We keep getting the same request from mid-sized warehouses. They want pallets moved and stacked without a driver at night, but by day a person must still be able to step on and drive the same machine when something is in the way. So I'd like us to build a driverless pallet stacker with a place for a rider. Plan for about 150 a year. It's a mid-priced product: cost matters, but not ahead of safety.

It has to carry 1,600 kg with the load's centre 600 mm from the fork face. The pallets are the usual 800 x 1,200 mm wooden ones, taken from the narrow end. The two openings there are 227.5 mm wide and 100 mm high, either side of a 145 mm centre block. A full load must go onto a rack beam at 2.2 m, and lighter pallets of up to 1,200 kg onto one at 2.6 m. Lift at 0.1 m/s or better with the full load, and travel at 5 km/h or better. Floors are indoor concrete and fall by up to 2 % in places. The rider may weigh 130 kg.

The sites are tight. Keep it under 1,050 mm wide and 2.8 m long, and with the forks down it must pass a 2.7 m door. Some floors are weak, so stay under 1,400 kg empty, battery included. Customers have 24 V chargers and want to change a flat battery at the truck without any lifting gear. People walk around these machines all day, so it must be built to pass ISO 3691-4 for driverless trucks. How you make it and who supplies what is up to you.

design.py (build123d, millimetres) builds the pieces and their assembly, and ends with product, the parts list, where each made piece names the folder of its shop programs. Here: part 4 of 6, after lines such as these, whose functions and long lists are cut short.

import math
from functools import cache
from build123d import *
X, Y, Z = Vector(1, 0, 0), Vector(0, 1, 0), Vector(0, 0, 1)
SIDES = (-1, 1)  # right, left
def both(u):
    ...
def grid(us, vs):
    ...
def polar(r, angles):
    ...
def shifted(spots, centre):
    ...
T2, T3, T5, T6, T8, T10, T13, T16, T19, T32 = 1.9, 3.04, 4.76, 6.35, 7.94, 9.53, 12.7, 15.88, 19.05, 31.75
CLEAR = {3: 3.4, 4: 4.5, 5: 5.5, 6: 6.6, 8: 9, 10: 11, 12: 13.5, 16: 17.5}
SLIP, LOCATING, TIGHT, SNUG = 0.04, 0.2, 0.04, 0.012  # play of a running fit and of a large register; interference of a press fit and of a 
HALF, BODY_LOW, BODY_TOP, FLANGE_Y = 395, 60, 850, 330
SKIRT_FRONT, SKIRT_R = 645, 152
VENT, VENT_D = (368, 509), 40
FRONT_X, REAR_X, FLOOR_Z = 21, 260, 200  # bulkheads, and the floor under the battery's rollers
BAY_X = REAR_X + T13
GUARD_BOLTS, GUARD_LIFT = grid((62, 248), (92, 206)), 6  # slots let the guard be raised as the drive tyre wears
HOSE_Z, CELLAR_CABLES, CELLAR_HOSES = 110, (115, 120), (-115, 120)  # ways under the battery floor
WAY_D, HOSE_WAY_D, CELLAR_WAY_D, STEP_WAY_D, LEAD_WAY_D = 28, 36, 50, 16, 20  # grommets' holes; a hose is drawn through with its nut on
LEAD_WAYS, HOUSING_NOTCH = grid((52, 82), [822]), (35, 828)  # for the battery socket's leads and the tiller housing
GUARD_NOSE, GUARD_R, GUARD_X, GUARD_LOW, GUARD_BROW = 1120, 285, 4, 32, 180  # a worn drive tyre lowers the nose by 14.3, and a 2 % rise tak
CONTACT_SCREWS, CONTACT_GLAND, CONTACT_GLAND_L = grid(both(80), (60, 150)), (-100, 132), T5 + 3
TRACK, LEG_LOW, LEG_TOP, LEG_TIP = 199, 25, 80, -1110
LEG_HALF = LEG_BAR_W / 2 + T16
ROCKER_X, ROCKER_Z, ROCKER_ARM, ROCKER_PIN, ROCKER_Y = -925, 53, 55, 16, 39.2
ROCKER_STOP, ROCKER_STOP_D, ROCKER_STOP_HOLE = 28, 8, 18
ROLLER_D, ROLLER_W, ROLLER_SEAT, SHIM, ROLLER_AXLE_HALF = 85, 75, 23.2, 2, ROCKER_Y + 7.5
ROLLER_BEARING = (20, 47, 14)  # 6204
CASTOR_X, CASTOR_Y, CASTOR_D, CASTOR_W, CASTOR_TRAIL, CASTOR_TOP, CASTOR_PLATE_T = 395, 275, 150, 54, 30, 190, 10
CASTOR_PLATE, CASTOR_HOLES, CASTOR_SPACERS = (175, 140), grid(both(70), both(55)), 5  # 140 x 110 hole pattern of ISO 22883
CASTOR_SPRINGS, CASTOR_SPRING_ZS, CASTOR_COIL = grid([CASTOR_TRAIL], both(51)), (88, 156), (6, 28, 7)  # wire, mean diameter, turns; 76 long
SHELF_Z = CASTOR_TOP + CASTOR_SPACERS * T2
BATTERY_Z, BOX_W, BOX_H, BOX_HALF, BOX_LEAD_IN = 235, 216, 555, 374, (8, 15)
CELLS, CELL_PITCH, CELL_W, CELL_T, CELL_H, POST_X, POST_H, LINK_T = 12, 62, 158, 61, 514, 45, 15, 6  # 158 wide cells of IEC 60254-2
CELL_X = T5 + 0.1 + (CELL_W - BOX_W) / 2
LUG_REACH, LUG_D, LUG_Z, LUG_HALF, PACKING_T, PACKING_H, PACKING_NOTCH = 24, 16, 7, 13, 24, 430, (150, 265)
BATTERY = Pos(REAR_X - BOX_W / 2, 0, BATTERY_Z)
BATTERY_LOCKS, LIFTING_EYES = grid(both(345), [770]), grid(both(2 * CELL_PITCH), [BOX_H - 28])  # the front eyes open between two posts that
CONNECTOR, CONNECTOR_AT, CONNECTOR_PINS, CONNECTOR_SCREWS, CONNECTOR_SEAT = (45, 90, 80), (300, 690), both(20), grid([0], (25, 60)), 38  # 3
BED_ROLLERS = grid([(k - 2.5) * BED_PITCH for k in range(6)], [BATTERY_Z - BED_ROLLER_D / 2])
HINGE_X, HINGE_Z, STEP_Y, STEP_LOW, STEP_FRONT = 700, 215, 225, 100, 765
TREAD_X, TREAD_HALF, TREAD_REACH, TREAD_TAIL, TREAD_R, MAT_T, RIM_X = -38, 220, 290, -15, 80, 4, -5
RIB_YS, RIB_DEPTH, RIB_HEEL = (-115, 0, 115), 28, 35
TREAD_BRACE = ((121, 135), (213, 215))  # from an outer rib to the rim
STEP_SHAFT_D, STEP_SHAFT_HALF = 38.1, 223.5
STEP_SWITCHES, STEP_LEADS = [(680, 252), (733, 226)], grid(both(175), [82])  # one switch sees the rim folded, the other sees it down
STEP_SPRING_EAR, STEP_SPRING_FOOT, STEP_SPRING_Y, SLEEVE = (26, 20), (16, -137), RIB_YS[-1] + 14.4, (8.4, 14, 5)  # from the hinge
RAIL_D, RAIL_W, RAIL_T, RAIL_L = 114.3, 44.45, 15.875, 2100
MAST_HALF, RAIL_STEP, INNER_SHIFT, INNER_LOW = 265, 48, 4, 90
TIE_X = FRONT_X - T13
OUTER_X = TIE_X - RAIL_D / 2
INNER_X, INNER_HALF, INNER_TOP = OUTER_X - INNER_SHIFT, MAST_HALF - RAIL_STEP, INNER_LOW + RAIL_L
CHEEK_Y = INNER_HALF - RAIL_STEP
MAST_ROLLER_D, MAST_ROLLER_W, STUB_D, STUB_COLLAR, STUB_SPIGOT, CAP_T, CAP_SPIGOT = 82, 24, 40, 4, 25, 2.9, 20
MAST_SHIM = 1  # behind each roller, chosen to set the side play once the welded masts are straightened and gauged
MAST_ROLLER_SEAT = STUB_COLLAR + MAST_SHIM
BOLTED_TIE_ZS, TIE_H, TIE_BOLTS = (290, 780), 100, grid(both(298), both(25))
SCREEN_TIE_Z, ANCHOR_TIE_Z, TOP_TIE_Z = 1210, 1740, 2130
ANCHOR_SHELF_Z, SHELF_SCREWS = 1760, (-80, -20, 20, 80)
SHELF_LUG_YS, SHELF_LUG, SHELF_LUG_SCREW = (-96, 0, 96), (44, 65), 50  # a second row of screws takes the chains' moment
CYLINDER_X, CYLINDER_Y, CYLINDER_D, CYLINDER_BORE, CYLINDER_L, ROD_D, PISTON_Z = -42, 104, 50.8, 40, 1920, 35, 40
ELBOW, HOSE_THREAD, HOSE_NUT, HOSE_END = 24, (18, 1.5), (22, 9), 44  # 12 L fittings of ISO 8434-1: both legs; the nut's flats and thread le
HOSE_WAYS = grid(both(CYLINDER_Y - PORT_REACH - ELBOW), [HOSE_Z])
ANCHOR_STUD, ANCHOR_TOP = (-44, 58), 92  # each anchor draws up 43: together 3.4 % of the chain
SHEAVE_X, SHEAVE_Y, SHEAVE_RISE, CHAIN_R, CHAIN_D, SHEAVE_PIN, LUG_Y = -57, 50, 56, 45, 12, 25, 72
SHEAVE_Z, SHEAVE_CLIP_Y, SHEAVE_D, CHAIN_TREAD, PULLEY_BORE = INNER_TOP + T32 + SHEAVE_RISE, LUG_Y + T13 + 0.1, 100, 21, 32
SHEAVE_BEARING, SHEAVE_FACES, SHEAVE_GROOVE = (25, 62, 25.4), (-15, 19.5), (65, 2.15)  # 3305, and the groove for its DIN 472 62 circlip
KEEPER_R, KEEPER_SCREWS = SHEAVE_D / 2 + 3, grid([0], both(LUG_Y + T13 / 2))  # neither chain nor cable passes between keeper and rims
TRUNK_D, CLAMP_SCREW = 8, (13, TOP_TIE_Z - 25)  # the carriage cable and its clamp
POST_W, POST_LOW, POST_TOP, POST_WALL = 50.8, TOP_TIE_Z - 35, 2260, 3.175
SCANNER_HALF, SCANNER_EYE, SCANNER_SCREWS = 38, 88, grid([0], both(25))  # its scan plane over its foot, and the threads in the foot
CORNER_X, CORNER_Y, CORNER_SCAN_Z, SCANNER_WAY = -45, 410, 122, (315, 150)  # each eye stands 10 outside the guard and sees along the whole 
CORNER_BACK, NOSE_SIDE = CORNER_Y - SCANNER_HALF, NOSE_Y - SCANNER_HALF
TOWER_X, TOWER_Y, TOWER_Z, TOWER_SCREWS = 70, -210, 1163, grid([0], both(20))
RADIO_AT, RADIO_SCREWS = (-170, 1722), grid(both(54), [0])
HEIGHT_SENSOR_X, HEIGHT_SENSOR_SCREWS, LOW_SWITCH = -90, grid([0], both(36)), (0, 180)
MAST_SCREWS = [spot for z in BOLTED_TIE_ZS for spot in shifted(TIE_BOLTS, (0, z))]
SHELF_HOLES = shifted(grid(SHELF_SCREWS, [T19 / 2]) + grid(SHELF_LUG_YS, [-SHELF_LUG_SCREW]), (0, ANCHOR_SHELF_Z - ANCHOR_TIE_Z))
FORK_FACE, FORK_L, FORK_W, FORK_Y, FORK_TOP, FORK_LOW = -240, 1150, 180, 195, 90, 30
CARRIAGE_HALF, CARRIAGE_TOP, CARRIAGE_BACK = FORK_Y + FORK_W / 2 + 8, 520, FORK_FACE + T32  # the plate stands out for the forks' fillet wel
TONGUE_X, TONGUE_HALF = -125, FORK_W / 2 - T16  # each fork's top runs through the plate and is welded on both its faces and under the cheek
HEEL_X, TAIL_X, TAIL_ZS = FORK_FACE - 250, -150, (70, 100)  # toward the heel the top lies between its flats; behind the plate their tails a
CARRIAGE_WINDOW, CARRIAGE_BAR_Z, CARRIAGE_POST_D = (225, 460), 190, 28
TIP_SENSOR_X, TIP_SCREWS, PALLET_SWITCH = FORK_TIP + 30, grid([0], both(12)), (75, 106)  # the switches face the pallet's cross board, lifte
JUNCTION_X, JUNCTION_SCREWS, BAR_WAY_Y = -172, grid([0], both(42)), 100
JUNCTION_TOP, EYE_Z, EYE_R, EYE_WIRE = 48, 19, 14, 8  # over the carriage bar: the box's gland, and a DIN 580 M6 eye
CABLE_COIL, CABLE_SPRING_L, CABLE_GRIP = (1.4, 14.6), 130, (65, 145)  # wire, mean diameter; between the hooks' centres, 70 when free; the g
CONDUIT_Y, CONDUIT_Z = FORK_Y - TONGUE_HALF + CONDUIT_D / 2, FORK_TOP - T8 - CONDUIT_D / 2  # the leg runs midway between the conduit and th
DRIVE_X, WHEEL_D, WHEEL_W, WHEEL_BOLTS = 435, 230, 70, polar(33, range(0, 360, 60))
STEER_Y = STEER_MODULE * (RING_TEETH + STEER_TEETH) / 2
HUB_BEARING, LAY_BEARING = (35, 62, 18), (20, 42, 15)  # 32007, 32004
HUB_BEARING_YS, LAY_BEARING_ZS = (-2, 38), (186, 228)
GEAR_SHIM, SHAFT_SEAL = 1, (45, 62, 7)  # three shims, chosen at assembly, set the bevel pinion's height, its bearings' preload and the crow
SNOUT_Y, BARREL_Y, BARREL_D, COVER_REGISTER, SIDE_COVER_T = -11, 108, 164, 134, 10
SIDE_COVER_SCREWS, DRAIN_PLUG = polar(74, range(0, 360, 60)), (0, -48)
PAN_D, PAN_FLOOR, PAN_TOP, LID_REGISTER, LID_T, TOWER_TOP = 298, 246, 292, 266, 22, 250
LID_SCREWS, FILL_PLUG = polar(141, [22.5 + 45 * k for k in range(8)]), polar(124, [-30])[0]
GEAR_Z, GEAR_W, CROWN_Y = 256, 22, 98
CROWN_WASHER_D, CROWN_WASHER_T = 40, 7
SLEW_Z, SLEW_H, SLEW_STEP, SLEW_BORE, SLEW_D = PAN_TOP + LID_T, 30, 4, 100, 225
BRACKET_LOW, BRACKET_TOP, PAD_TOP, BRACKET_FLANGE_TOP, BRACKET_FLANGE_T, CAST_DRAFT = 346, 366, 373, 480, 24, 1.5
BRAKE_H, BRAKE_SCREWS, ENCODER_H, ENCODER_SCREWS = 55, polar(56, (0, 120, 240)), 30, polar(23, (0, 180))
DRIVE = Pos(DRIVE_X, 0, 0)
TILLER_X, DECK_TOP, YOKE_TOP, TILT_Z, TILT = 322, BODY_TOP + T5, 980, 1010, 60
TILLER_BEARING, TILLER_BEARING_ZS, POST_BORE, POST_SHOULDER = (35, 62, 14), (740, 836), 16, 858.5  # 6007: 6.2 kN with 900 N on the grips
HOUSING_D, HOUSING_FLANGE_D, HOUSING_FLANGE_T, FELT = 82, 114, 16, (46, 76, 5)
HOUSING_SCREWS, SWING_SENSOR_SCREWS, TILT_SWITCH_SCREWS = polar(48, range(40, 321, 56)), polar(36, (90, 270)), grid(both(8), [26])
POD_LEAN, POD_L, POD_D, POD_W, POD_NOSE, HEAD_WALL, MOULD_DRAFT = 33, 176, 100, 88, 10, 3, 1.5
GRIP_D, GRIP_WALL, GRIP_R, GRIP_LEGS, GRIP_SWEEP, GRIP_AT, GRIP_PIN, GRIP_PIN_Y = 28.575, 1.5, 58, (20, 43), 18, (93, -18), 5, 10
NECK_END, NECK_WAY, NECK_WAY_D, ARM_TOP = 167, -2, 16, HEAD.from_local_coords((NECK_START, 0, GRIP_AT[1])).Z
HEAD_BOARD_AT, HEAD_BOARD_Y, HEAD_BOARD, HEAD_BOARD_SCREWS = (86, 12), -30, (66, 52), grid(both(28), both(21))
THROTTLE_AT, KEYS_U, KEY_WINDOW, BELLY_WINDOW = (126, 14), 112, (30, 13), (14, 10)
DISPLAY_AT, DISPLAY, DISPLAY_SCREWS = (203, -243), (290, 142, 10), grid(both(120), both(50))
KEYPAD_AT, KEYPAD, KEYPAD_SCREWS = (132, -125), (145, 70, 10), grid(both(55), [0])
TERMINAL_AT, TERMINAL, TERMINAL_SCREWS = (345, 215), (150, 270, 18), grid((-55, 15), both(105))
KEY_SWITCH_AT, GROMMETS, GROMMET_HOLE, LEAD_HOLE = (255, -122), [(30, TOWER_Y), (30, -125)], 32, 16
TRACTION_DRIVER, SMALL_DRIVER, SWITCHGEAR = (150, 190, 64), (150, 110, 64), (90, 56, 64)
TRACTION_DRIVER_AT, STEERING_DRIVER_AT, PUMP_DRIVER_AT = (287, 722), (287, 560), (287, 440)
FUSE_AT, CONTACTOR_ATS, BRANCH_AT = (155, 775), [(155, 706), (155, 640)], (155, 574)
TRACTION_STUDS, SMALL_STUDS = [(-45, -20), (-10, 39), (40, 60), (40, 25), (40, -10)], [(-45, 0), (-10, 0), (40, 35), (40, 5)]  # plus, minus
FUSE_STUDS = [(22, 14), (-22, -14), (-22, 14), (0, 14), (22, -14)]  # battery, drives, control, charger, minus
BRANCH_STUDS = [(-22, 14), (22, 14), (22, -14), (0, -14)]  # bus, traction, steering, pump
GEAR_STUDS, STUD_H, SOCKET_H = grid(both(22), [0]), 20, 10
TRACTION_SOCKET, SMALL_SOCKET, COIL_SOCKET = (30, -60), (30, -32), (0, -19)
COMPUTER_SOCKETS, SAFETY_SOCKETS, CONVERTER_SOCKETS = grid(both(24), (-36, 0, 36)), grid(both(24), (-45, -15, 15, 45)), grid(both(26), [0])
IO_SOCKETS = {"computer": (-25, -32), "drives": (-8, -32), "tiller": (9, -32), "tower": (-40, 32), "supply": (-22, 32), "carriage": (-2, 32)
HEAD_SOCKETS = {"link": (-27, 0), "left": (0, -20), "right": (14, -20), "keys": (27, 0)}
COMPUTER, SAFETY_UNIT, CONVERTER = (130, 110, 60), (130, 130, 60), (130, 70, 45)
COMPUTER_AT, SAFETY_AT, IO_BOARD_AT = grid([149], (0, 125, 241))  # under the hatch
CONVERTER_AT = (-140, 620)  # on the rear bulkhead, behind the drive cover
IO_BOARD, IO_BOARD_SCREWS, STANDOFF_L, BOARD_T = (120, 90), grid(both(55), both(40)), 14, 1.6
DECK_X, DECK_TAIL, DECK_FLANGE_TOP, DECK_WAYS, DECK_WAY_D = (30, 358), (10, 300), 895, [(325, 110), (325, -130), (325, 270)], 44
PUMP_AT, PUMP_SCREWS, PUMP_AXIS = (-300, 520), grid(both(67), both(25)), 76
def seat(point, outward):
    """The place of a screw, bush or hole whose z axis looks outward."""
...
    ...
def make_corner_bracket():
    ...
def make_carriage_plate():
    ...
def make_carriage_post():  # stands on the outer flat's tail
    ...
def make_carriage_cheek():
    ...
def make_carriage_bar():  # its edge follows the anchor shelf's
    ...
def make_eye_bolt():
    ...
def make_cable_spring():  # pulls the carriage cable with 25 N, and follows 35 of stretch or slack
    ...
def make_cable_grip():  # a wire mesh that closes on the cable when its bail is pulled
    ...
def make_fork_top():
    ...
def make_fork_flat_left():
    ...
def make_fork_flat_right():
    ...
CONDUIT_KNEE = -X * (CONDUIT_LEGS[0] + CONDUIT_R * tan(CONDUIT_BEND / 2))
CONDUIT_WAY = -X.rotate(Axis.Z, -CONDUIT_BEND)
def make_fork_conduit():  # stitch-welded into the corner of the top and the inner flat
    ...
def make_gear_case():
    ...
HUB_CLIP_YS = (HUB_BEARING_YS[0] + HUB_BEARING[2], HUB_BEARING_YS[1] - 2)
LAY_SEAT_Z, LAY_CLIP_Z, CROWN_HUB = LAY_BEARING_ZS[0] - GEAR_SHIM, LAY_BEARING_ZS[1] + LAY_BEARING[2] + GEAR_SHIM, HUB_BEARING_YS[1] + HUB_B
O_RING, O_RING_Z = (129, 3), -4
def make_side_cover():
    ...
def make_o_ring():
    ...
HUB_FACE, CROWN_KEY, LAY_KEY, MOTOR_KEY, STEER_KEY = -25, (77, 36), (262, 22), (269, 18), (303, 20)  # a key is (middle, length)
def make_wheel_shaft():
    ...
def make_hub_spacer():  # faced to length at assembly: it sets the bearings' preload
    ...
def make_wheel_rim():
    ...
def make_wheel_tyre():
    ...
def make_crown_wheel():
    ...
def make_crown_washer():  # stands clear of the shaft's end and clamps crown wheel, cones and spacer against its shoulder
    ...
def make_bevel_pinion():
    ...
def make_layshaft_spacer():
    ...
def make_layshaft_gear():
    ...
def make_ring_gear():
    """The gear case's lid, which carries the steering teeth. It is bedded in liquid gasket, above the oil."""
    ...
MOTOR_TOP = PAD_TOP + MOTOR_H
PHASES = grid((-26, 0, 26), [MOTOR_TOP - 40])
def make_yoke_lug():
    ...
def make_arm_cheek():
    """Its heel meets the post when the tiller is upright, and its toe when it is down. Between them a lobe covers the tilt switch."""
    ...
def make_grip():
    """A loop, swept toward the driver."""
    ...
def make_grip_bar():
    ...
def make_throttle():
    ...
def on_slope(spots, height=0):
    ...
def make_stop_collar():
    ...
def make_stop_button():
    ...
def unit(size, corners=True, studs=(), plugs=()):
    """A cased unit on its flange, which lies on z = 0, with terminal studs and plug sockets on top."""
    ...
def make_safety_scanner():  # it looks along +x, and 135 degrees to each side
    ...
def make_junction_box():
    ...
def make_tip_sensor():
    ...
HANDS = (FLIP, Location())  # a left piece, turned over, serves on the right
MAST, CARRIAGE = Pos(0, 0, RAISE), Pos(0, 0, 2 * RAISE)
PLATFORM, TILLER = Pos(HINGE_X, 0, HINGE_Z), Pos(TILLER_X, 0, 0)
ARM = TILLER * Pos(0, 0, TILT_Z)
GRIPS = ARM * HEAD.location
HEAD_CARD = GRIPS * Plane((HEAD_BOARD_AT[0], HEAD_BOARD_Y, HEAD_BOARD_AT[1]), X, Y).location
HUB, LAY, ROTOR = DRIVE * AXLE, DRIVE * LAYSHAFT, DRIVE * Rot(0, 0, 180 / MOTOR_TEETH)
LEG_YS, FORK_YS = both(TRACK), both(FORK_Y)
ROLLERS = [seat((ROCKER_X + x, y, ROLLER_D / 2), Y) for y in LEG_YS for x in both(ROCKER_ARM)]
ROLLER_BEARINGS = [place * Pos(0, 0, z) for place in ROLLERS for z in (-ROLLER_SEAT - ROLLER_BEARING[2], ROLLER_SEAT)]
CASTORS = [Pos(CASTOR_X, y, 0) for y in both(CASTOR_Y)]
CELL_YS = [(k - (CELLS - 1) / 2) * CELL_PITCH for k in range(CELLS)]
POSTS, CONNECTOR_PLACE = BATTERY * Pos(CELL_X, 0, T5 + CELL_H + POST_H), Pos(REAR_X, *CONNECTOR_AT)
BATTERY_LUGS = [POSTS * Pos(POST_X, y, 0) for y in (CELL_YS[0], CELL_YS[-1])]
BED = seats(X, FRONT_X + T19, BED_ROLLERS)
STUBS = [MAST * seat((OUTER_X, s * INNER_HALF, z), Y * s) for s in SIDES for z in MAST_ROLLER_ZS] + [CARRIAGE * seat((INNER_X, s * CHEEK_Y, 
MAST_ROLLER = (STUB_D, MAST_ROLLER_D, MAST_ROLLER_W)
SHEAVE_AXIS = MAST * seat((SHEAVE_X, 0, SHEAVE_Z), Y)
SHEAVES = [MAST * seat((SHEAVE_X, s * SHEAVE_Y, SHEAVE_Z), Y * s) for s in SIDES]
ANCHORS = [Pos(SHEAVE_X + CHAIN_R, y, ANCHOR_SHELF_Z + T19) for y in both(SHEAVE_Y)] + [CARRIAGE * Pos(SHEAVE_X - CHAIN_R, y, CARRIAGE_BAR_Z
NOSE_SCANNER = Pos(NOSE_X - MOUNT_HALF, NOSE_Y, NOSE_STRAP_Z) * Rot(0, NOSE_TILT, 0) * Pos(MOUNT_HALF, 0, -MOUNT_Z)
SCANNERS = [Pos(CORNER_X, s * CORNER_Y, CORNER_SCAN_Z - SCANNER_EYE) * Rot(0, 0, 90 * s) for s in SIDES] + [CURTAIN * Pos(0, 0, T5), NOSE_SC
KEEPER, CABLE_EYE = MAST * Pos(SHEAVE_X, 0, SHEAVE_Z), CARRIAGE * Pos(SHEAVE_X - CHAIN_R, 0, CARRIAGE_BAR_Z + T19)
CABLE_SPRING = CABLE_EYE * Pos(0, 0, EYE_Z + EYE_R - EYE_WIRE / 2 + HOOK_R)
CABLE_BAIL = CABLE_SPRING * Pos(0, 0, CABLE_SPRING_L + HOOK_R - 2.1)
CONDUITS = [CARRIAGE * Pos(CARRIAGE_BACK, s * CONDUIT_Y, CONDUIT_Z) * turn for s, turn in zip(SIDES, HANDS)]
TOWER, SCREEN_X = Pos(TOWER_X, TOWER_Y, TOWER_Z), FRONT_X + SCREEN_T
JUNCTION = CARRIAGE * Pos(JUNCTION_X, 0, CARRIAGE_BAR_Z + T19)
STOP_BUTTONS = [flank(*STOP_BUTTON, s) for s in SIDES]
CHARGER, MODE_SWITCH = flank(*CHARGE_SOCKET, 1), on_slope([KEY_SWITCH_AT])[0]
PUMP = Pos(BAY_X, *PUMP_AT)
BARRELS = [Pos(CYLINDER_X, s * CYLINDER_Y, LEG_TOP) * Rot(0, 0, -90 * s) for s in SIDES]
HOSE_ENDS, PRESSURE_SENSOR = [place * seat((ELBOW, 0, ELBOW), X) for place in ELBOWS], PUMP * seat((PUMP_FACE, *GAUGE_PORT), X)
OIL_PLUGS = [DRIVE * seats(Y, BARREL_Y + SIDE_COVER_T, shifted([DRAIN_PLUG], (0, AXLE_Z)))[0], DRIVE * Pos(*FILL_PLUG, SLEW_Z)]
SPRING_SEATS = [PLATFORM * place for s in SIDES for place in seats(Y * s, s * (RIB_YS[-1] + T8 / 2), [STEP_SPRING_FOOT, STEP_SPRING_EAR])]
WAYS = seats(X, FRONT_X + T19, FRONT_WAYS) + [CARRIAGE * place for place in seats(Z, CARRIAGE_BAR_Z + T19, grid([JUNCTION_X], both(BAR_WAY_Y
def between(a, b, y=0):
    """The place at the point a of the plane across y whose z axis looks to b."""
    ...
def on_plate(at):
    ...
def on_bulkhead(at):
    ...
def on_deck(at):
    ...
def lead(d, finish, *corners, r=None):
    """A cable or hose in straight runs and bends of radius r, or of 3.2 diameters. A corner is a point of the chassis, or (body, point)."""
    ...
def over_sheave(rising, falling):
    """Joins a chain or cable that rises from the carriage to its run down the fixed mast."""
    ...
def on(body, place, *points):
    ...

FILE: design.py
def upward(point, z):
    """A cable's end in a socket that looks up, and the corner above it."""
    return [Vector(point), Vector(Vector(point).X, Vector(point).Y, z)]


def forward(point, x):
    return [point, Vector(x, point.Y, point.Z)]


def inward(place, depth, run=25):
    """A cable's end at the back of a console device, and the corner behind it."""
    return [(place * Pos(0, 0, -d)).position for d in (depth, depth + run)]


def studs(at, spots):
    return [(on_plate(at) * Pos(*spot, SWITCHGEAR[2] + STUD_H)).position for spot in spots]


def plate_socket(at, spot, slot=0):
    return (on_plate(at) * Pos(spot[0] + 12 * slot, spot[1], SWITCHGEAR[2] + SOCKET_H)).position


def computer(k, slot, z):
    return upward((on_deck(COMPUTER_AT) * Pos(*COMPUTER_SOCKETS[k], COMPUTER[2] + SOCKET_H) * Pos(12 * slot, 0, 0)).position, z)


def safety(k, slot, z):
    return upward((on_deck(SAFETY_AT) * Pos(*SAFETY_SOCKETS[k], SAFETY_UNIT[2] + SOCKET_H) * Pos(12 * slot, 0, 0)).position, z)


def converter(k, slot, u, v):
    """From a socket of the converter up through the deck's right way."""
    end = (on_bulkhead(CONVERTER_AT) * Pos(*CONVERTER_SOCKETS[k], CONVERTER[2] + SOCKET_H) * Pos(12 * slot, 0, 0)).position
    return [*forward(end, 350), (350, end.Y, 700), *through_deck(1, u, v, 895, 780)[::-1]]


def io(name, z):
    return upward((*shifted([IO_SOCKETS[name]], IO_BOARD_AT)[0], BODY_TOP + STANDOFF_L + BOARD_T + 7), z)


def through_deck(way, u, v, high, low):
    return [Vector(DECK_WAYS[way][0] + u, DECK_WAYS[way][1] + v, z) for z in (high, low)]


def behind_notch(k):
    """From the deck's right way, round the console's notch, to the units under the hatch."""
    return [(244 - 4 * k, -88, 940), (244 - 4 * k, -60, 950)]


def to_plate(u, v, z, x, end):
    """Down through the deck's left way, beside the switchgear, and into a socket on the controller plate."""
    top, low = through_deck(0, u, v, 905, z)
    return [top, low, (x, low.Y, z), *forward(end, x)[::-1]]


def to_cellar(k):
    """Down beside the controllers and behind the drive bracket, to the room under the battery."""
    x, z = BAY_X + 19 + 7 * k, CELLAR_CABLES[1] + 14 - 9 * k
    return [*through_deck(0, 7 * k - 14, 7, 905, 515), (x, 181, 488), (x, 181, 290), (x, 136, 235), (x, CELLAR_CABLES[0] + 3, z), (200, CELLAR_CABLES[0] + 3, z)]


def from_mast(u, v, y):
    """Down the screen at y and through the console's second grommet."""
    top = on_slope(GROMMETS)[1].position + Vector(u, v, 0)
    return [(SCREEN_X + 8, y, 1260), (top.X, top.Y, 1175), (top.X, top.Y, 1075)]


def link(d, finish, a, b):
    """A short power cable between two studs, lying flat under their nuts."""
    way = (b - a).normalized() * 8
    return lead(d, finish, a + way - X * 3, b - way - X * 3)


def head_socket(name, height):
    return on("tiller", HEAD_CARD, (*HEAD_SOCKETS[name], height), (*HEAD_SOCKETS[name], BOARD_T + 6))


def down_the_post(k, y):
    """From the deck's right way into the foot of the tiller's post."""
    low = TILLER_BEARING_ZS[0] - 24
    return [*through_deck(1, 7 * k - 14, 7, 895, low - 30), (TILLER_X - 2 + 3 * (k // 2), y, low - 30), (TILLER_X - 2 + 3 * (k // 2), y, low)]


def up_the_arm(y):
    """Out of the post, over the tilt pin and up inside the arm and the neck, which it leaves under the first grip bar."""
    foot = YOKE_TOP - TILT_Z
    return (on("tiller post", ARM, (-2, y, foot - 2), (-14, y, foot + 20)) + on("tiller", ARM, (-15, y, 40), (-15, y, ARM_TOP + 4))
            + on("tiller", GRIPS, (NECK_WAY - 6, y, GRIP_AT[1] + 15), (NECK_WAY + 12, y, 22)))


BATTERY_D, BRANCH_D, PHASE_D, HOSE_D = 13, 11, 10, 14  # 50, 35 and 25 mm2
HOSE_BEND = 85  # least inside radius of an EN 857 2SC DN 8 hose
LIVE, RETURN, SIGNAL = "#a01818 plastic", "black rubber", "#303236 plastic"


def battery_cables():
    """From the end cells down the niche into the plug, and from the socket over the box and through the bulkhead."""
    right, left = [(place * Pos(LUG_REACH, s * LUG_HALF, LUG_Z)).position for place, s in zip(BATTERY_LUGS, (1, -1))]
    (near, far), (near_top, far_top) = [[(CONNECTOR_PLACE * Pos(-CONNECTOR[0] / 2, y, z)).position for y in CONNECTOR_PINS] for z in both(CONNECTOR[2])]
    (plus, *_, minus), (outer, inner) = studs(FUSE_AT, FUSE_STUDS), LEAD_WAYS
    return [
        lead(BATTERY_D, LIVE, left, (left.X, 245, left.Z), (near.X, 190, left.Z), (near.X, 190, 545), *upward(near, 545)[::-1]),
        lead(BATTERY_D, RETURN, right, (right.X, 110, right.Z), (far.X, 165, right.Z), (far.X, 165, 522), *upward(far, 522)[::-1]),
        lead(BATTERY_D, LIVE, *upward(near_top, inner[1]), (210, *inner), (410, *inner), *forward(plus, 410)[::-1]),
        lead(BATTERY_D, RETURN, *upward(far_top, outer[1]), (190, 230, outer[1]), (190, *outer), (428, *outer), *forward(minus, 428)[::-1]),
    ]


def power_cables():
    _, main, control, charge, minus = studs(FUSE_AT, FUSE_STUDS)
    (first, second), (bus, *fused) = (studs(at, GEAR_STUDS) for at in CONTACTOR_ATS), studs(BRANCH_AT, BRANCH_STUDS)
    sockets = [inward(Pos(x, 0, 0) * CHARGER, 45, 30) for x in both(6)]
    traction, steering, pump = studs(TRACTION_DRIVER_AT, TRACTION_STUDS), studs(STEERING_DRIVER_AT, SMALL_STUDS), studs(PUMP_DRIVER_AT, SMALL_STUDS)
    poles, supply_minus = [(PUMP * Pos(PUMP_AXIS, y, 266)).position for y in both(25)], converter(1, 1, 0, 0)[0]
    return [
        *[link(BATTERY_D, LIVE, a, b) for a, b in ((main, first[0]), (first[1], second[1]), (second[0], bus))],
        *[link(d, LIVE, a, b[0]) for d, a, b in zip((BRANCH_D, 6, BRANCH_D), fused, (traction, steering, pump))],
        link(BRANCH_D, RETURN, minus, traction[1]),
        *[lead(d, RETURN, *forward(minus, x), *forward(b[1], x)[::-1]) for d, x, b in ((6, 387, steering), (BRANCH_D, 403, pump))],
        *[lead(PHASE_D, RETURN, *forward(stud, DRIVE_X + x), (DRIVE_X + x, 150, z), (DRIVE_X + x, 96, z)) for stud, (x, z) in zip(traction[2:], PHASES[::-1])],
        *[lead(6, finish, *forward(stud, 525), (525, -STEER_Y, z), (DRIVE_X + 43, -STEER_Y, z)) for finish, stud, z in zip((LIVE, RETURN), steering[2:], (575, 555))],
        *[lead(BRANCH_D, finish, *forward(stud, 540), (540, pole.Y, stud.Z), (440, pole.Y, 823), *upward(pole, 823)[::-1]) for finish, stud, pole in zip((LIVE, RETURN), pump[2:], poles)],
        lead(4, LIVE, *forward(control, 380), (380, 117, 815), *through_deck(0, 14, 7, 905, 815)[::-1], (228, 85, 932), *inward(MODE_SWITCH * Pos(0, 6, 0), 40, 20)[::-1]),
        lead(4, LIVE, *converter(1, -1, 7, -7), *inward(MODE_SWITCH * Pos(6, 0, 0), 40, 20)[::-1]),
        lead(4, RETURN, *forward(minus, 385), (385, supply_minus.Y, minus.Z), *forward(supply_minus, 385)[::-1]),
        lead(8, LIVE, *sockets[0], *through_deck(2, 0, -8, 915, 832), (394, 250, 832), *forward(charge, 394)[::-1]),
        lead(8, RETURN, *sockets[1], *through_deck(2, 0, 8, 925, 832), (396, 278, 832), *forward(minus, 396)[::-1]),
    ]


def drive_bay_cables():
    traction, steering, pump = ([plate_socket(at, spot, slot) for slot in (-1, 0, 1)] for at, spot in ((TRACTION_DRIVER_AT, TRACTION_SOCKET), (STEERING_DRIVER_AT, SMALL_SOCKET), (PUMP_DRIVER_AT, SMALL_SOCKET)))
    coils, valve = [plate_socket(at, COIL_SOCKET) for at in CONTACTOR_ATS], (PUMP * Pos(PUMP_AXIS + 85, 0, 28)).position
    encoder_z, gauge = MOTOR_TOP + BRAKE_H + ENCODER_H / 2, (PRESSURE_SENSOR * Pos(0, 0, 60)).position
    return [
        lead(5, SIGNAL, *io("drives", 945), *to_plate(0, 0, 676, 382, traction[0])),
        lead(4, SIGNAL, *inward(MODE_SWITCH * Pos(-6, 0, 0), 40, 20), (222, 80, 938), *to_plate(7, 0, 730, 380, traction[0])),
        *[lead(5, SIGNAL, *forward(a, x), *forward(b, x)[::-1]) for a, b, x in ((traction[0], steering[0], 378), (steering[0], pump[0], 386))],
        *[lead(5, SIGNAL, *forward(end, x), (x, 115, z), (DRIVE_X, 90, z), (DRIVE_X, r, z)) for end, x, z, r in ((traction[1], 392, encoder_z, 29), (traction[2], 398, MOTOR_TOP + 35, 65))],
        lead(3, SIGNAL, *forward(traction[2], 372), (372, 230, 610), (DRIVE_X - 36, 78, 610), (DRIVE_X - 36, 78, MOTOR_TOP - 18)),
        lead(5, SIGNAL, *forward(steering[1], 520), (520, -100, 528), (520, -STEER_Y, 602), (DRIVE_X + 30, -STEER_Y, 602)),
        lead(5, SIGNAL, *forward(steering[2], DRIVE_X), *upward((DRIVE_X, STEER_Y, PAD_TOP + 44), 500)[::-1]),
        lead(5, SIGNAL, *forward(pump[1], 550), (550, 0, 600), (540, -270, 625), *upward(valve, 625)[::-1]),
        *[lead(4, SIGNAL, *safety(4, k - 1, 945), *to_plate(7 * k - 14, -7, end.Z, 380, end)) for k, end in enumerate(coils)],
        lead(4, SIGNAL, *safety(4, 1, 945), *to_plate(0, -7, 650, 386, traction[2])),
        lead(4, SIGNAL, *safety(5, -1, 950), *to_plate(7, -7, 505, 380, pump[2])),
        lead(5, SIGNAL, *safety(5, 0, 950), *through_deck(0, 7, -14, 905, encoder_z), (*shifted(polar(29, [137]), (DRIVE_X, 0))[0], encoder_z)),
        lead(5, SIGNAL, *safety(5, 1, 950), *through_deck(0, 14, -7, 905, 520), *upward((DRIVE_X - 12, STEER_Y, PAD_TOP + 44), 480)[::-1]),
        lead(5, SIGNAL, *safety(3, 0, 978), *behind_notch(7)[::-1], *through_deck(1, 0, 0, 895, 725), (380, -140, 715), *upward((DRIVE_X, -STEER_Y, PAD_TOP + 240), 660)[::-1]),
        lead(5, SIGNAL, *safety(3, 1, 978), *behind_notch(8)[::-1], *through_deck(1, -7, -7, 895, 715), (365, -215, 715), (425, -235, 640), (470, -250, 560), gauge + Vector(22, 0, 45), gauge + X * 22, gauge),
    ]


def console_cables():
    display, keypad, terminal = on_slope([DISPLAY_AT, KEYPAD_AT, TERMINAL_AT])
    return [
        lead(5, SIGNAL, *converter(0, -1, 14, -7), *behind_notch(0), (236, 120, 950), *io("supply", 940)[::-1]),
        lead(5, SIGNAL, *converter(0, 0, 14, 0), *computer(3, 1, 950)[::-1]),
        lead(5, SIGNAL, *converter(0, 1, 14, 7), *behind_notch(1), *safety(0, 1, 950)[::-1]),
        lead(5, SIGNAL, *computer(2, -1, 948), *safety(0, -1, 948)[::-1]),
        lead(5, SIGNAL, *computer(2, 1, 975), *io("computer", 975)[::-1]),
        lead(5, SIGNAL, *inward(display, 0), *computer(3, -1, 960)[::-1]),
        lead(5, SIGNAL, *inward(keypad, 0), *computer(4, -1, 990)[::-1]),
        lead(5, SIGNAL, *inward(terminal, 0, 38), (270, 150, 920), (230, 120, 925), *computer(5, 1, 950)[::-1]),
        *[lead(4, SIGNAL, *inward(place, 48), (90, y, 958), *safety(k, -1, 958)[::-1]) for place, y, k in zip(STOP_BUTTONS, both(230), (1, 3))],
        lead(4, SIGNAL, *inward(MODE_SWITCH * Pos(0, -6, 0), 40, 20), *safety(1, 1, 956)[::-1]),
        lead(4, SIGNAL, *inward(CHARGER * Pos(8, 0, 0), 45, 25), *safety(7, 1, 950)[::-1]),
        lead(5, SIGNAL, (TOWER_X + 4, TOWER_Y, TOWER_Z), (TOWER_X + 4, TOWER_Y, 1020), *io("tower", 1000)[::-1]),
    ]


def cellar_cables():
    (way_y, high), low = SCANNER_WAY, CORNER_SCAN_Z - SCANNER_EYE + 24
    scanners = [[(90, s * way_y, high), (CORNER_X, s * way_y, high), (CORNER_X, s * way_y, low), (CORNER_X, s * CORNER_BACK, low)] for s in SIDES]
    (right, way_z), (left, _), nose = *STEP_LEADS, (NOSE_SCANNER * Pos(0, -SCANNER_HALF, 24)).position
    edge_plug, (gland_y, gland_z) = (NOSE_SCANNER * Pos(14, -SCANNER_HALF, 24)).position, CONTACT_GLAND
    round_guard = [(x, y, gland_z) for x, y in shifted(polar(GUARD_R - 5, (-30, -60)), (GUARD_NOSE - T5 - GUARD_R, GUARD_R - HALF))]
    return [
        lead(6, SIGNAL, *safety(6, -1, 955), *to_cellar(0), (170, 100, 155), (170, -250, 155), *scanners[0]),
        lead(4, SIGNAL, (GUARD_NOSE - CONTACT_GLAND_L, gland_y, gland_z), (GUARD_NOSE - 22, gland_y, gland_z), *round_guard, (edge_plug.X, 5 - HALF, gland_z), edge_plug),
        lead(6, SIGNAL, *safety(6, 0, 955), *to_cellar(1), (140, 200, 150), *scanners[1]),
        lead(4, SIGNAL, *io("bottom", 912), *to_cellar(2), (185, 90, 140), (185, 0, LOW_SWITCH[1]), (TIE_X + 38, *LOW_SWITCH)),
        lead(5, SIGNAL, *safety(6, 1, 950), *to_cellar(3), (185, 60, 90), (100, 0, 90), (60, 0, HOSE_Z), (HEIGHT_SENSOR_X + 25, 0, HOSE_Z)),
        lead(6, SIGNAL, *safety(1, 0, 965), *behind_notch(2)[::-1], *through_deck(1, 7, 7, 895, 700), (530, -120, 660), (612, right, 430), (612, right, way_z), (nose.X, right, way_z), (nose.X, right, nose.Z), nose),
        *[lead(4, SIGNAL, *safety(7, k - 1, 945), *through_deck(0, 7 * k - 14, 0, 905, 500), (500, 116, 440 + 6 * k), (612, y, 430), (612, y, way_z), (x, y, way_z), (x, 282, way_z), (x, 282, z), (x, TREAD_HALF + 42, z))
          for k, ((x, z), y) in enumerate(zip(STEP_SWITCHES, (left + 2.2, left - 2.2)))],
    ]


def mast_cables():
    post_x, bar, behind_tail = FRONT_X + POST_W / 2, CARRIAGE_BAR_Z + T19, TAIL_X + 14
    rise_x, fall_x = SHEAVE_X - CHAIN_R, SHEAVE_X + CHAIN_R
    curtain = [(SCANNERS[2] * Pos(0, y, 30)).position for y in (-SCANNER_HALF, -72)]
    chains = [over_sheave(lead(CHAIN_D, "blackened steel", *on("carriage", ANCHORS[k + 2], (0, 0, ANCHOR_TOP), (0, 0, ANCHOR_TOP + 34))), lead(CHAIN_D, "blackened steel", *[(ANCHORS[k] * Pos(0, 0, z)).position for z in (ANCHOR_TOP + 34, ANCHOR_TOP)])) for k in (0, 1)]
    # two 2SC DN 8 hoses for 350 bar, with no joint under the battery floor
    ferrules = [(place * Pos(0, 0, HOSE_END)).position for place in HOSE_ENDS]
    hoses = [lead(HOSE_D, RETURN, start, (start.X, start.Y, z), drop, (210, y, HOSE_Z), (90, end.Y, HOSE_Z), end, r=HOSE_BEND + HOSE_D / 2)
             for start, end, (z, drop, y) in zip(ferrules[2:], ferrules, ((410, (330, -120, 140), -120), (345, (340, -105, 130), -100)))]
    loop = [(JUNCTION_X - rise_x, y, z) for y, z in ((0, JUNCTION_TOP), (0, 110), (100, 110), (100, 205), (0, 205))]  # slack, between the box and the sprung grip
    return [
        *chains, *hoses,
        over_sheave(lead(TRUNK_D, SIGNAL, *on("carriage", CABLE_EYE, *loop, (0, 0, loop[-1][2])), *on("carriage", CABLE_BAIL, (0, 0, CABLE_GRIP[1]))),
                    lead(TRUNK_D, SIGNAL, (fall_x, 0, TOP_TIE_Z), (fall_x, 0, 1835), (SCREEN_X + 12, -78, 1835), (SCREEN_X + 8, -78, 1700), *from_mast(3, 5, -78), (80, 0, 1040), *io("carriage", 1010)[::-1])),
        lead(1, "steel", (HEIGHT_SENSOR_X, 0, LEG_TOP + 64), *on("carriage", CARRIAGE, (HEIGHT_SENSOR_X, 0, CARRIAGE_BAR_Z))),
        lead(6, SIGNAL, (post_x, 0, POST_TOP + T5), (post_x, 0, POST_LOW - 27), (post_x + 8, -88, POST_LOW - 45), (SCREEN_X + 8, -88, 1700), *from_mast(-5, 4, -88), *computer(0, -1, 1000)[::-1]),
        lead(6, SIGNAL, *curtain, (post_x, -40, POST_TOP - 60), (post_x, -40, POST_LOW + 5), (post_x + 16, -97, POST_LOW - 35), (SCREEN_X + 8, -97, 1700), *from_mast(3, -5, -97), *safety(0, 0, 1000)[::-1]),
        lead(5, SIGNAL, (SCREEN_X + 8, -135, RADIO_AT[1] - 18), *from_mast(-5, -5, -135), *computer(1, 0, 1010)[::-1]),
        *[lead(4, SIGNAL, *on("carriage", place, CONDUIT_KNEE + CONDUIT_WAY * ((TIP_SENSOR_X + 16 - CARRIAGE_BACK - CONDUIT_KNEE.X) / CONDUIT_WAY.X), CONDUIT_KNEE, (behind_tail - CARRIAGE_BACK, 0, 0)),
               *on("carriage", CARRIAGE, (behind_tail, s * (BAR_WAY_Y - 2), CONDUIT_Z), (JUNCTION_X - 8, s * BAR_WAY_Y, CONDUIT_Z),
                   (JUNCTION_X - 8, s * BAR_WAY_Y, bar + 22), (JUNCTION_X - 8, s * 32, bar + 22))) for s, place in zip(SIDES, CONDUITS)],
        *[lead(4, SIGNAL, *on("carriage", CARRIAGE, (FORK_FACE + 60, s * PALLET_SWITCH[0], PALLET_SWITCH[1]), (JUNCTION_X + 8, s * PALLET_SWITCH[0], PALLET_SWITCH[1]),
                              (JUNCTION_X + 8, s * BAR_WAY_Y, 150), (JUNCTION_X + 8, s * BAR_WAY_Y, bar + 22), (JUNCTION_X + 8, s * 32, bar + 22))) for s in SIDES],
    ]


def tiller_cables():
    low, foot, switch_y = TILLER_BEARING_ZS[0], YOKE_TOP - TILT_Z, TILT_SWITCH_SCREWS[0][1]
    throttle_u, throttle_w = THROTTLE_AT
    return [
        lead(4, SIGNAL, *io("tiller", 945), (232, 120, 950), *behind_notch(3)[::-1], *down_the_post(0, -2.3), *up_the_arm(-2.3), *head_socket("link", 30)),
        lead(4, SIGNAL, *safety(2, -1, 970), *behind_notch(4)[::-1], *down_the_post(1, 2.3), *up_the_arm(2.3), *on("tiller", GRIPS, (100, 8, 24), (150, 0, 12), (POD_L - HEAD_WALL - 4, 0, 12))),
        lead(3, SIGNAL, *safety(2, 0, 970), *behind_notch(5)[::-1], *down_the_post(2, 2.3), *on("tiller post", ARM, (1, 2.3, foot + 8), (-36, 2.3, foot + 6), (-36, switch_y, foot + 5), (-12, switch_y, foot + 5))),
        lead(4, SIGNAL, *safety(2, 1, 970), *behind_notch(6)[::-1], *through_deck(1, -3, 14, 895, low - 12), (TILLER_X, -HOUSING_D / 2, low - 12)),
        *[lead(2, SIGNAL, *on("tiller", GRIPS, (throttle_u, s * (POD_W / 2 - 13), throttle_w), (throttle_u, y, throttle_w)), *head_socket(name, y - HEAD_BOARD_Y)) for s, y, name in zip(SIDES, (-10, 14), ("right", "left"))],
        lead(2, SIGNAL, *on("tiller", GRIPS, (KEYS_U, -4, POD_D / 2 - HEAD_WALL - 4)), *head_socket("keys", 26)),
    ]


if __name__ == "__main__":
    leg_bar, leg_cheek, leg_nose, rocker_plate, rocker_pin, roller_axle, load_roller = make_leg_bar(), make_leg_cheek(), make_leg_nose(), make_rocker_plate(), make_rocker_pin(), make_roller_axle(), make_load_roller()
    castor_shelf, castor_spacer, castor_plate, castor_fork, castor_wheel = make_castor_shelf(), make_castor_spacer(), make_castor_plate(), make_castor_fork(), make_castor_wheel()
    castor_arm, castor_spring, bed_axle, bed_roller, shelf_lug = make_castor_arm(), make_castor_spring(), make_bed_axle(), make_bed_roller(), make_shelf_lug()
    cell, packing, cell_link, battery_lug = make_cell(), make_packing_board(), make_cell_link(), make_battery_lug()
    step_cheek, spring_lug, tread_rib, vent_plug = make_step_cheek(), make_spring_lug(), make_tread_rib(), make_vent_plug()
    step_spring = gas_spring(6, 15, math.dist(STEP_SPRING_EAR, STEP_SPRING_FOOT), 65, 8, 10)
    outer_rail, bolted_tie, stub, thrust_cap, barrel, rod = make_outer_rail(), make_bolted_tie(), make_roller_stub(), make_thrust_cap(), make_cylinder_barrel(), make_cylinder_rod()
    sheave_lug, sheave, sheave_spacer, anchor, scanner_bracket, scanner = make_sheave_lug(), make_sheave(), make_sheave_spacer(), make_chain_anchor(), make_scanner_bracket(), make_safety_scanner()
    carriage_post, carriage_cheek, fork_top, flat_left, flat_right, tip_sensor = make_carriage_post(), make_carriage_cheek(), make_fork_top(), make_fork_flat_left(), make_fork_flat_right(), make_tip_sensor()
    yoke_lug, arm_cheek, throttle, grip, grip_bar = make_yoke_lug(), make_arm_cheek(), make_throttle(), make_grip(), make_grip_bar()

    tread_brace, fork_conduit, corner_bracket, pole_screw, stud_elbow, hose_end = make_tread_brace(), make_fork_conduit(), make_corner_bracket(), make_pole_screw(), make_stud_elbow(), make_hose_end()
    stop_collar, stop_button, contactor = make_stop_collar(), make_stop_button(), unit(SWITCHGEAR, False, GEAR_STUDS, [COIL_SOCKET])

    assembly = Compound(children=[
        Pos(0, HALF, 0) * make_side_wall_left(),  # Side wall left-1
        Pos(0, -HALF, 0) * make_side_wall_right(),  # Side wall right-1
        Pos(FRONT_X, 0, 0) * make_front_bulkhead(),  # Front bulkhead-1
        Pos(REAR_X, 0, 0) * make_rear_bulkhead(),  # Rear bulkhead-1
        TILLER * Pos(0, 0, TILLER_BEARING_ZS[0] + 2) * make_tiller_stay(),  # Tiller stay-1
        Pos(0, 0, FLOOR_Z) * make_battery_floor(),  # Battery floor-1
        Pos(0, BOX_HALF + T5, BATTERY_Z) * make_battery_stop(),  # Battery stop-1
        Pos(0, 0, LEG_TOP) * make_base_plate(),  # Base plate-1
        Location() * make_skirt(),  # Skirt-1
        *[place * Pos(0, 0, SHELF_Z + T13 / 2) * turn * castor_shelf for place, turn in zip(CASTORS, HANDS)],  # Castor shelf
        *[Pos(0, y, 0) * leg_bar for y in LEG_YS],  # Leg bar
        *[Pos(0, y + side, 0) * leg_cheek for y in LEG_YS for side in both(LEG_HALF - T16 / 2)],  # Leg cheek
        *[Pos(LEG_TIP, y, 56) * leg_nose for y in LEG_YS],  # Leg nose
        *[Pos(0, y, 0) * step_cheek for y in both(STEP_Y + T10 / 2)],  # Step cheek
        Location() * make_step_beam(),  # Step beam-1
        Pos(STEP_FRONT, 0, STEP_LOW) * make_towing_eye(),  # Towing eye-1
        *[PLATFORM * Pos(0, y, 0) * spring_lug for y in both(RIB_YS[-1])],  # Spring lug
        Location() * make_guard(),  # Guard-1
        *[place * button_screw(8, 16) for s in SIDES for place in seats(Y * s, s * (HALF + T5), GUARD_BOLTS)],  # Guard screw
        Location() * make_contact_edge(),  # Contact edge-1
        *[place * button_screw(6, 12) for place in seats(-X, GUARD_NOSE - T5, CONTACT_SCREWS)],  # Edge screw
        *[place * vent_plug for s in SIDES for place in seats(Y * s, s * HALF, [VENT])],  # Vent plug
        *[place * grommet(WAY_D, T19, WAY_D - 4) for place in WAYS],  # Plate grommet
        *[place * grommet(HOSE_WAY_D, T19, HOSE_WAY_D - 4) for place in seats(X, FRONT_X + T19, HOSE_WAYS)],  # Hose grommet
        *[place * grommet(CELLAR_WAY_D, T13, CELLAR_WAY_D - 4) for place in seats(X, BAY_X, [CELLAR_CABLES, CELLAR_HOSES])],  # Cellar grommet
        *[place * grommet(STEP_WAY_D, T8, STEP_WAY_D - 5) for place in seats(X, SKIRT_FRONT, STEP_LEADS)],  # Skirt grommet
        *[place * grommet(LEAD_WAY_D, T13, BATTERY_D + 1) for place in seats(X, BAY_X, LEAD_WAYS)],  # Lead grommet

        *[Pos(ROCKER_X, y + side, ROCKER_Z) * rocker_plate for y in LEG_YS for side in both(ROCKER_Y + T8 / 2)],  # Rocker plate
        *[seat((ROCKER_X, y, ROCKER_Z), Y) * rocker_pin for y in LEG_YS],  # Rocker pin
        *[Pos(ROCKER_X, s * (TRACK + LEG_HALF - T16 / 2), ROCKER_Z + (ROCKER_PIN - SLIP) / 2 + 16) * set_screw(6, 16) for s in SIDES],  # Rocker set screw
        *[seat((ROCKER_X + ROCKER_STOP, s * (TRACK + LEG_HALF), ROCKER_Z), Y * -s) * dowel(ROCKER_STOP_D, 22) for s in SIDES],  # Rocker stop
        *[place * roller_axle for place in ROLLERS],  # Roller axle
        *[place * load_roller for place in ROLLERS],  # Load roller
        *[place * inner_ring(*ROLLER_BEARING) for place in ROLLER_BEARINGS],  # Roller bearing inner
        *[place * outer_ring(*ROLLER_BEARING) for place in ROLLER_BEARINGS],  # Roller bearing outer
        *[place * Pos(0, 0, z) * ring(20.1, 28, SHIM) for place in ROLLERS for z in (-ROCKER_Y, ROCKER_Y - SHIM)],  # Roller shim
        *[place * Pos(0, 0, CASTOR_TOP + k * T2) * castor_spacer for place in CASTORS for k in range(CASTOR_SPACERS)],  # Castor spacer
        *[place * castor_plate for place in CASTORS],  # Castor plate
        *[place * castor_fork for place in CASTORS],  # Castor fork
        *[place * castor_arm for place in CASTORS],  # Castor arm
        *[place * Pos(*spot, CASTOR_SPRING_ZS[0]) * castor_spring for place in CASTORS for spot in CASTOR_SPRINGS],  # Castor spring
        *[place * seat((CASTOR_TRAIL, 0, CASTOR_D / 2), Y) * castor_wheel for place in CASTORS],  # Castor wheel
        *[place * hole * cap_screw(12, 35) for place in CASTORS for hole in seats(-Z, CASTOR_TOP - CASTOR_PLATE_T, CASTOR_HOLES)],  # Castor screw

        *[place * bed_axle for place in BED],  # Bed axle
        *[place * bed_roller for place in BED],  # Bed roller
        *[place * cap_screw(10, 250) for place in seats(-X, FRONT_X, BED_ROLLERS)],  # Bed screw
        BATTERY * Pos((T5 - BOX_W) / 2, 0, 0) * make_battery_wall(),  # Battery wall-1
        BATTERY * Pos((BOX_W - T5) / 2, 0, 0) * make_battery_rear_wall(),  # Battery rear wall-1
        BATTERY * make_battery_bottom(),  # Battery bottom-1
        BATTERY * Pos(0, -BOX_HALF - T8 / 2, 0) * make_battery_side_panel(),  # Battery side panel-1
        BATTERY * Pos(0, BOX_HALF + T5 / 2, 0) * make_battery_end_plate(),  # Battery end plate-1
        *[BATTERY * Pos(CELL_X, y, T5) * cell for y in CELL_YS],  # Cell
        *[BATTERY * Pos(CELL_X + CELL_W / 2 + (PACKING_T + 0.1) * k, 0, T5) * packing for k in (0.5, 1.5)],  # Packing board
        *[POSTS * Pos(-POST_X * (-1) ** k, y + CELL_PITCH / 2, 0) * cell_link for k, y in enumerate(CELL_YS[:-1])],  # Cell link
        *[place * battery_lug for place in BATTERY_LUGS],  # Battery lug
        *[POSTS * place * pole_screw for place in seats(Z, LINK_T, grid(both(POST_X), CELL_YS))],  # Pole screw
        *[place * hex_bolt(12, 35) for place in seats(-X, FRONT_X, BATTERY_LOCKS)],  # Battery lock screw
        CONNECTOR_PLACE * make_battery_socket(),  # Battery socket-1
        *[CONNECTOR_PLACE * place * cap_screw(6, 50) for place in seats(-X, -CONNECTOR_SEAT, CONNECTOR_SCREWS)],  # Socket screw
        CONNECTOR_PLACE * make_battery_plug(),  # Battery plug-1

        PLATFORM * Pos(TREAD_X, 0, 0) * make_tread(),  # Tread-1
        PLATFORM * Pos(TREAD_X, 0, 0) * make_tread_mat(),  # Tread mat-1
        PLATFORM * make_tread_rim(),  # Tread rim-1
        *[PLATFORM * Pos(0, y, 0) * tread_rib for y in RIB_YS],  # Tread rib
        *[PLATFORM * Plane((0, s * y0, z0), X, (0, s * (y1 - y0), z1 - z0)).location * tread_brace for (y0, z0), (y1, z1) in [TREAD_BRACE] for s in SIDES],  # Tread brace
        PLATFORM * make_platform_shaft(),  # Platform shaft-1
        *[PLATFORM * seat(Y * s * STEP_Y, Y * -s) * flanged_bush(16, 10) for s in SIDES],  # Platform bush
        *[PLATFORM * seat(Y * s * (STEP_SHAFT_HALF + 12), Y * s) * shoulder_screw(16, 12, 12, 18, 24) for s in SIDES],  # Platform pivot
        *[PLATFORM * between(STEP_SPRING_EAR, STEP_SPRING_FOOT, y) * step_spring for y in both(STEP_SPRING_Y)],  # Platform spring
        *[place * Pos(0, 0, 16) * shoulder_screw(8, 16, 6, 11, 13) for place in SPRING_SEATS],  # Spring screw
        *[place * ring(*SLEEVE) for place in SPRING_SEATS],  # Spacer sleeve
        *[place * barrel_switch(12, 40) for place in seats(Y, TREAD_HALF + 2, STEP_SWITCHES)],  # Platform switch
        *[place * nut(12, 17, 4) for place in seats(Y, STEP_Y + T10, STEP_SWITCHES) + seats(-X, FRONT_X, [LOW_SWITCH])],  # Switch nut

        *[Pos(OUTER_X, s * MAST_HALF, LEG_TOP) * Rot(0, 0, 90 + 90 * s) * outer_rail for s in SIDES],  # Outer rail
        *[Pos(TIE_X, 0, z) * bolted_tie for z in BOLTED_TIE_ZS],  # Bolted tie
        Pos(TIE_X, 0, SCREEN_TIE_Z) * make_screen_tie(),  # Screen tie-1
        Pos(TIE_X, 0, ANCHOR_TIE_Z) * make_anchor_tie(),  # Anchor tie-1
        Pos(TIE_X, 0, TOP_TIE_Z) * make_top_tie(),  # Top tie-1
        Pos(FRONT_X + POST_W / 2, 0, POST_LOW) * make_sensor_post(),  # Sensor post-1
        Pos(0, 0, POST_TOP) * make_sensor_plate(),  # Sensor plate-1
        *[place * cap_screw(12, 30) for place in seats(-X, TIE_X, MAST_SCREWS)],  # Mast screw
        Pos(0, 0, ANCHOR_SHELF_Z) * make_anchor_shelf(),  # Anchor shelf-1
        *[Pos(TIE_X, y, ANCHOR_SHELF_Z) * shelf_lug for y in SHELF_LUG_YS],  # Shelf lug
        *[place * sunk_screw(10, 30) for place in seats(X, FRONT_X, shifted(SHELF_HOLES, (0, ANCHOR_TIE_Z)))],  # Shelf screw
        *[place * barrel for place in BARRELS],  # Cylinder barrel
        *[MAST * Pos(CYLINDER_X, y, LEG_TOP) * rod for y in both(CYLINDER_Y)],  # Cylinder rod
        *[place * cap_screw(12, 50) for place in seats(-Z, LEG_TOP - T32, grid([CYLINDER_X], both(CYLINDER_Y)))],  # Cylinder screw
        *[MAST * place * cap_screw(12, 50) for place in seats(Z, INNER_TOP + T32, grid([CYLINDER_X], both(CYLINDER_Y)))],  # Rod screw
        MAST * Pos(INNER_X, -INNER_HALF, INNER_LOW) * make_inner_rail_right(),  # Inner rail right-1
        MAST * Pos(INNER_X, INNER_HALF, INNER_LOW) * Rot(0, 0, 180) * make_inner_rail_left(),  # Inner rail left-1
        MAST * Pos(INNER_X + RAIL_D / 2, 0, LOW_SWITCH[1]) * make_inner_tie(),  # Inner tie-1
        MAST * Pos(0, 0, INNER_TOP) * make_crosshead(),  # Crosshead-1
        *[MAST * Pos(SHEAVE_X, y, SHEAVE_Z) * sheave_lug for y in both(LUG_Y + T13 / 2)],  # Sheave lug
        *[place * stub for place in STUBS],  # Roller stub
        *[place * Pos(0, 0, STUB_COLLAR) * ring(STUB_D + 0.2, 50, MAST_SHIM) for place in STUBS],  # Mast shim
        *[place * Pos(0, 0, MAST_ROLLER_SEAT) * inner_ring(*MAST_ROLLER) for place in STUBS],  # Mast roller inner
        *[place * Pos(0, 0, MAST_ROLLER_SEAT) * outer_ring(*MAST_ROLLER) for place in STUBS],  # Mast roller
        *[place * Pos(0, 0, MAST_ROLLER_SEAT + MAST_ROLLER_W) * thrust_cap for place in STUBS],  # Thrust cap
        SHEAVE_AXIS * make_sheave_pin(),  # Sheave pin-1
        *[place * sheave for place in SHEAVES],  # Sheave
        *[place * Pos(0, 0, -SHEAVE_BEARING[2] / 2) * inner_ring(*SHEAVE_BEARING) for place in SHEAVES],  # Sheave bearing inner
        *[place * Pos(0, 0, -SHEAVE_BEARING[2] / 2) * outer_ring(*SHEAVE_BEARING) for place in SHEAVES],  # Sheave bearing outer
        *[place * Pos(0, 0, SHEAVE_BEARING[2] / 2) * circlip(55, SHEAVE_GROOVE[0], 2) for place in SHEAVES],  # Bearing circlip
        *[place * Pos(0, 0, SHEAVE_BEARING[2] / 2) * sheave_spacer for place in SHEAVES],  # Sheave spacer
        *[place * Pos(0, 0, SHEAVE_CLIP_Y - SHEAVE_Y + 0.1) * circlip(23.9, 31, 1.2) for place in SHEAVES],  # Sheave circlip
        SHEAVE_AXIS * Pos(0, 0, SHEAVE_BEARING[2] / 2 - SHEAVE_Y) * make_pulley_sleeve(),  # Pulley sleeve-1
        SHEAVE_AXIS * make_cable_pulley(),  # Cable pulley-1
        KEEPER * make_chain_keeper(),  # Chain keeper-1
        *[KEEPER * place * cap_screw(6, 14) for place in seats(Z, KEEPER_R + T3, KEEPER_SCREWS)],  # Keeper screw
        *[place * anchor for place in ANCHORS],  # Chain anchor
        *[place * Pos(0, 0, z) * nut(16, *HEXAGON[16]) for place in ANCHORS for z in (0, -T19 - HEXAGON[16][1])],  # Anchor nut

        CARRIAGE * Pos(FORK_FACE, 0, 0) * make_carriage_plate(),  # Carriage plate-1
        *[CARRIAGE * Pos(CARRIAGE_BACK, y, 0) * carriage_post for y in both(FORK_Y + TONGUE_HALF + T16 / 2)],  # Carriage post
        *[CARRIAGE * Pos(0, y, 0) * carriage_cheek for y in both(CHEEK_Y - T19 / 2)],  # Carriage cheek
        CARRIAGE * Pos(0, 0, CARRIAGE_BAR_Z) * make_carriage_bar(),  # Carriage bar-1
        *[CARRIAGE * Pos(0, y, FORK_TOP) * fork_top for y in FORK_YS],  # Fork top
        *[CARRIAGE * Pos(0, y, 0) * flat_left for y in FORK_YS],  # Fork flat left
        *[CARRIAGE * Pos(0, y, 0) * flat_right for y in FORK_YS],  # Fork flat right
        *[place * fork_conduit for place in CONDUITS],  # Fork conduit
        *[CARRIAGE * Pos(TIP_SENSOR_X, y, FORK_TOP - T8) * tip_sensor for y in FORK_YS],  # Tip sensor
        *[CARRIAGE * place * sunk_screw(4, 16) for y in FORK_YS for place in seats(Z, FORK_TOP, shifted(TIP_SCREWS, (TIP_SENSOR_X, y)))],  # Tip screw
        *[CARRIAGE * place * barrel_switch(18, 60) for place in seats(X, FORK_FACE, grid(both(PALLET_SWITCH[0]), PALLET_SWITCH[1:]))],  # Pallet switch
        *[CARRIAGE * place * nut(18, 24, 4) for place in seats(X, CARRIAGE_BACK, grid(both(PALLET_SWITCH[0]), PALLET_SWITCH[1:]))],  # Pallet switch nut
        JUNCTION * make_junction_box(),  # Junction box-1
        *[JUNCTION * place * cap_screw(5, 16) for place in seats(Z, 5, JUNCTION_SCREWS)],  # Junction screw
        CABLE_EYE * make_eye_bolt(),  # Eye bolt-1
        CABLE_SPRING * make_cable_spring(),  # Cable spring-1
        CABLE_BAIL * make_cable_grip(),  # Cable grip-1

        DRIVE * make_gear_case(),  # Gear case-1
        *[HUB * Pos(0, 0, y) * circlip(55, 65, 2) for y in HUB_CLIP_YS],  # Hub circlip
        *[HUB * Pos(0, 0, y) * inner_ring(*HUB_BEARING) for y in HUB_BEARING_YS],  # Hub bearing inner
        *[HUB * Pos(0, 0, y) * outer_ring(*HUB_BEARING) for y in HUB_BEARING_YS],  # Hub bearing outer
        HUB * Pos(0, 0, SNOUT_Y + 1) * ring(*SHAFT_SEAL),  # Hub seal-1
        HUB * make_wheel_shaft(),  # Wheel shaft-1
        HUB * Pos(0, 0, HUB_CLIP_YS[0]) * make_hub_spacer(),  # Hub spacer-1
        *[HUB * Pos(0, 0, CROWN_KEY[0]) * Rot(0, 0, angle) * key(30, CROWN_KEY[1]) for angle in (180, 0)],  # Crown key
        HUB * make_crown_wheel(),  # Crown wheel-1
        HUB * Pos(0, 0, CROWN_Y) * make_crown_washer(),  # Crown washer-1
        HUB * Pos(0, 0, CROWN_Y + CROWN_WASHER_T) * hex_bolt(10, 25),  # Crown screw-1
        HUB * Pos(0, 0, BARREL_Y) * make_side_cover(),  # Side cover-1
        HUB * Pos(0, 0, BARREL_Y + O_RING_Z) * make_o_ring(),  # O-ring-1
        *[HUB * place * cap_screw(6, 20) for place in seats(Z, BARREL_Y + SIDE_COVER_T, SIDE_COVER_SCREWS)],  # Side cover screw
        *[place * ring(10.2, 14, 1) for place in OIL_PLUGS],  # Sealing ring
        OIL_PLUGS[0] * Pos(0, 0, 1) * screw_plug(),  # Oil plug-1
        OIL_PLUGS[1] * Pos(0, 0, 1) * breather_plug(),  # Breather plug-1
        HUB * make_wheel_rim(),  # Wheel rim-1
        HUB * make_wheel_tyre(),  # Wheel tyre-1
        *[HUB * place * cap_screw(10, 20) for place in seats(-Z, -WHEEL_W / 2, WHEEL_BOLTS)],  # Wheel screw
        LAY * make_bevel_pinion(),  # Bevel pinion-1
        *[LAY * Pos(0, 0, z) * inner_ring(*LAY_BEARING) for z in LAY_BEARING_ZS],  # Layshaft bearing inner
        *[LAY * Pos(0, 0, z) * outer_ring(*LAY_BEARING) for z in LAY_BEARING_ZS],  # Layshaft bearing outer
        LAY * Pos(0, 0, LAY_BEARING_ZS[0] + LAY_BEARING[2]) * make_layshaft_spacer(),  # Layshaft spacer-1
        *[place * ring(30.1, 41.8, GEAR_SHIM) for place in (LAY * Pos(0, 0, LAY_SEAT_Z), LAY * Pos(0, 0, LAY_CLIP_Z - GEAR_SHIM), HUB * Pos(0, 0, CROWN_HUB - GEAR_SHIM))],  # Gear shim
        LAY * Pos(0, 0, LAY_CLIP_Z) * circlip(36, 44.5, 1.75),  # Layshaft circlip-1
        LAY * Pos(0, 0, LAY_KEY[0]) * key(20, LAY_KEY[1]),  # Layshaft key-1
        LAY * Pos(0, 0, GEAR_Z) * make_layshaft_gear(),  # Layshaft gear-1
        LAY * Pos(0, 0, GEAR_Z + GEAR_W) * ring(CLEAR[8], 28, 3),  # End washer-1
        LAY * Pos(0, 0, GEAR_Z + GEAR_W + 3) * button_screw(8, 16),  # End screw-1
        DRIVE * Pos(0, 0, PAN_TOP) * make_ring_gear(),  # Ring gear-1
        *[DRIVE * place * cap_screw(8, 40) for place in seats(Z, SLEW_Z, LID_SCREWS)],  # Lid screw
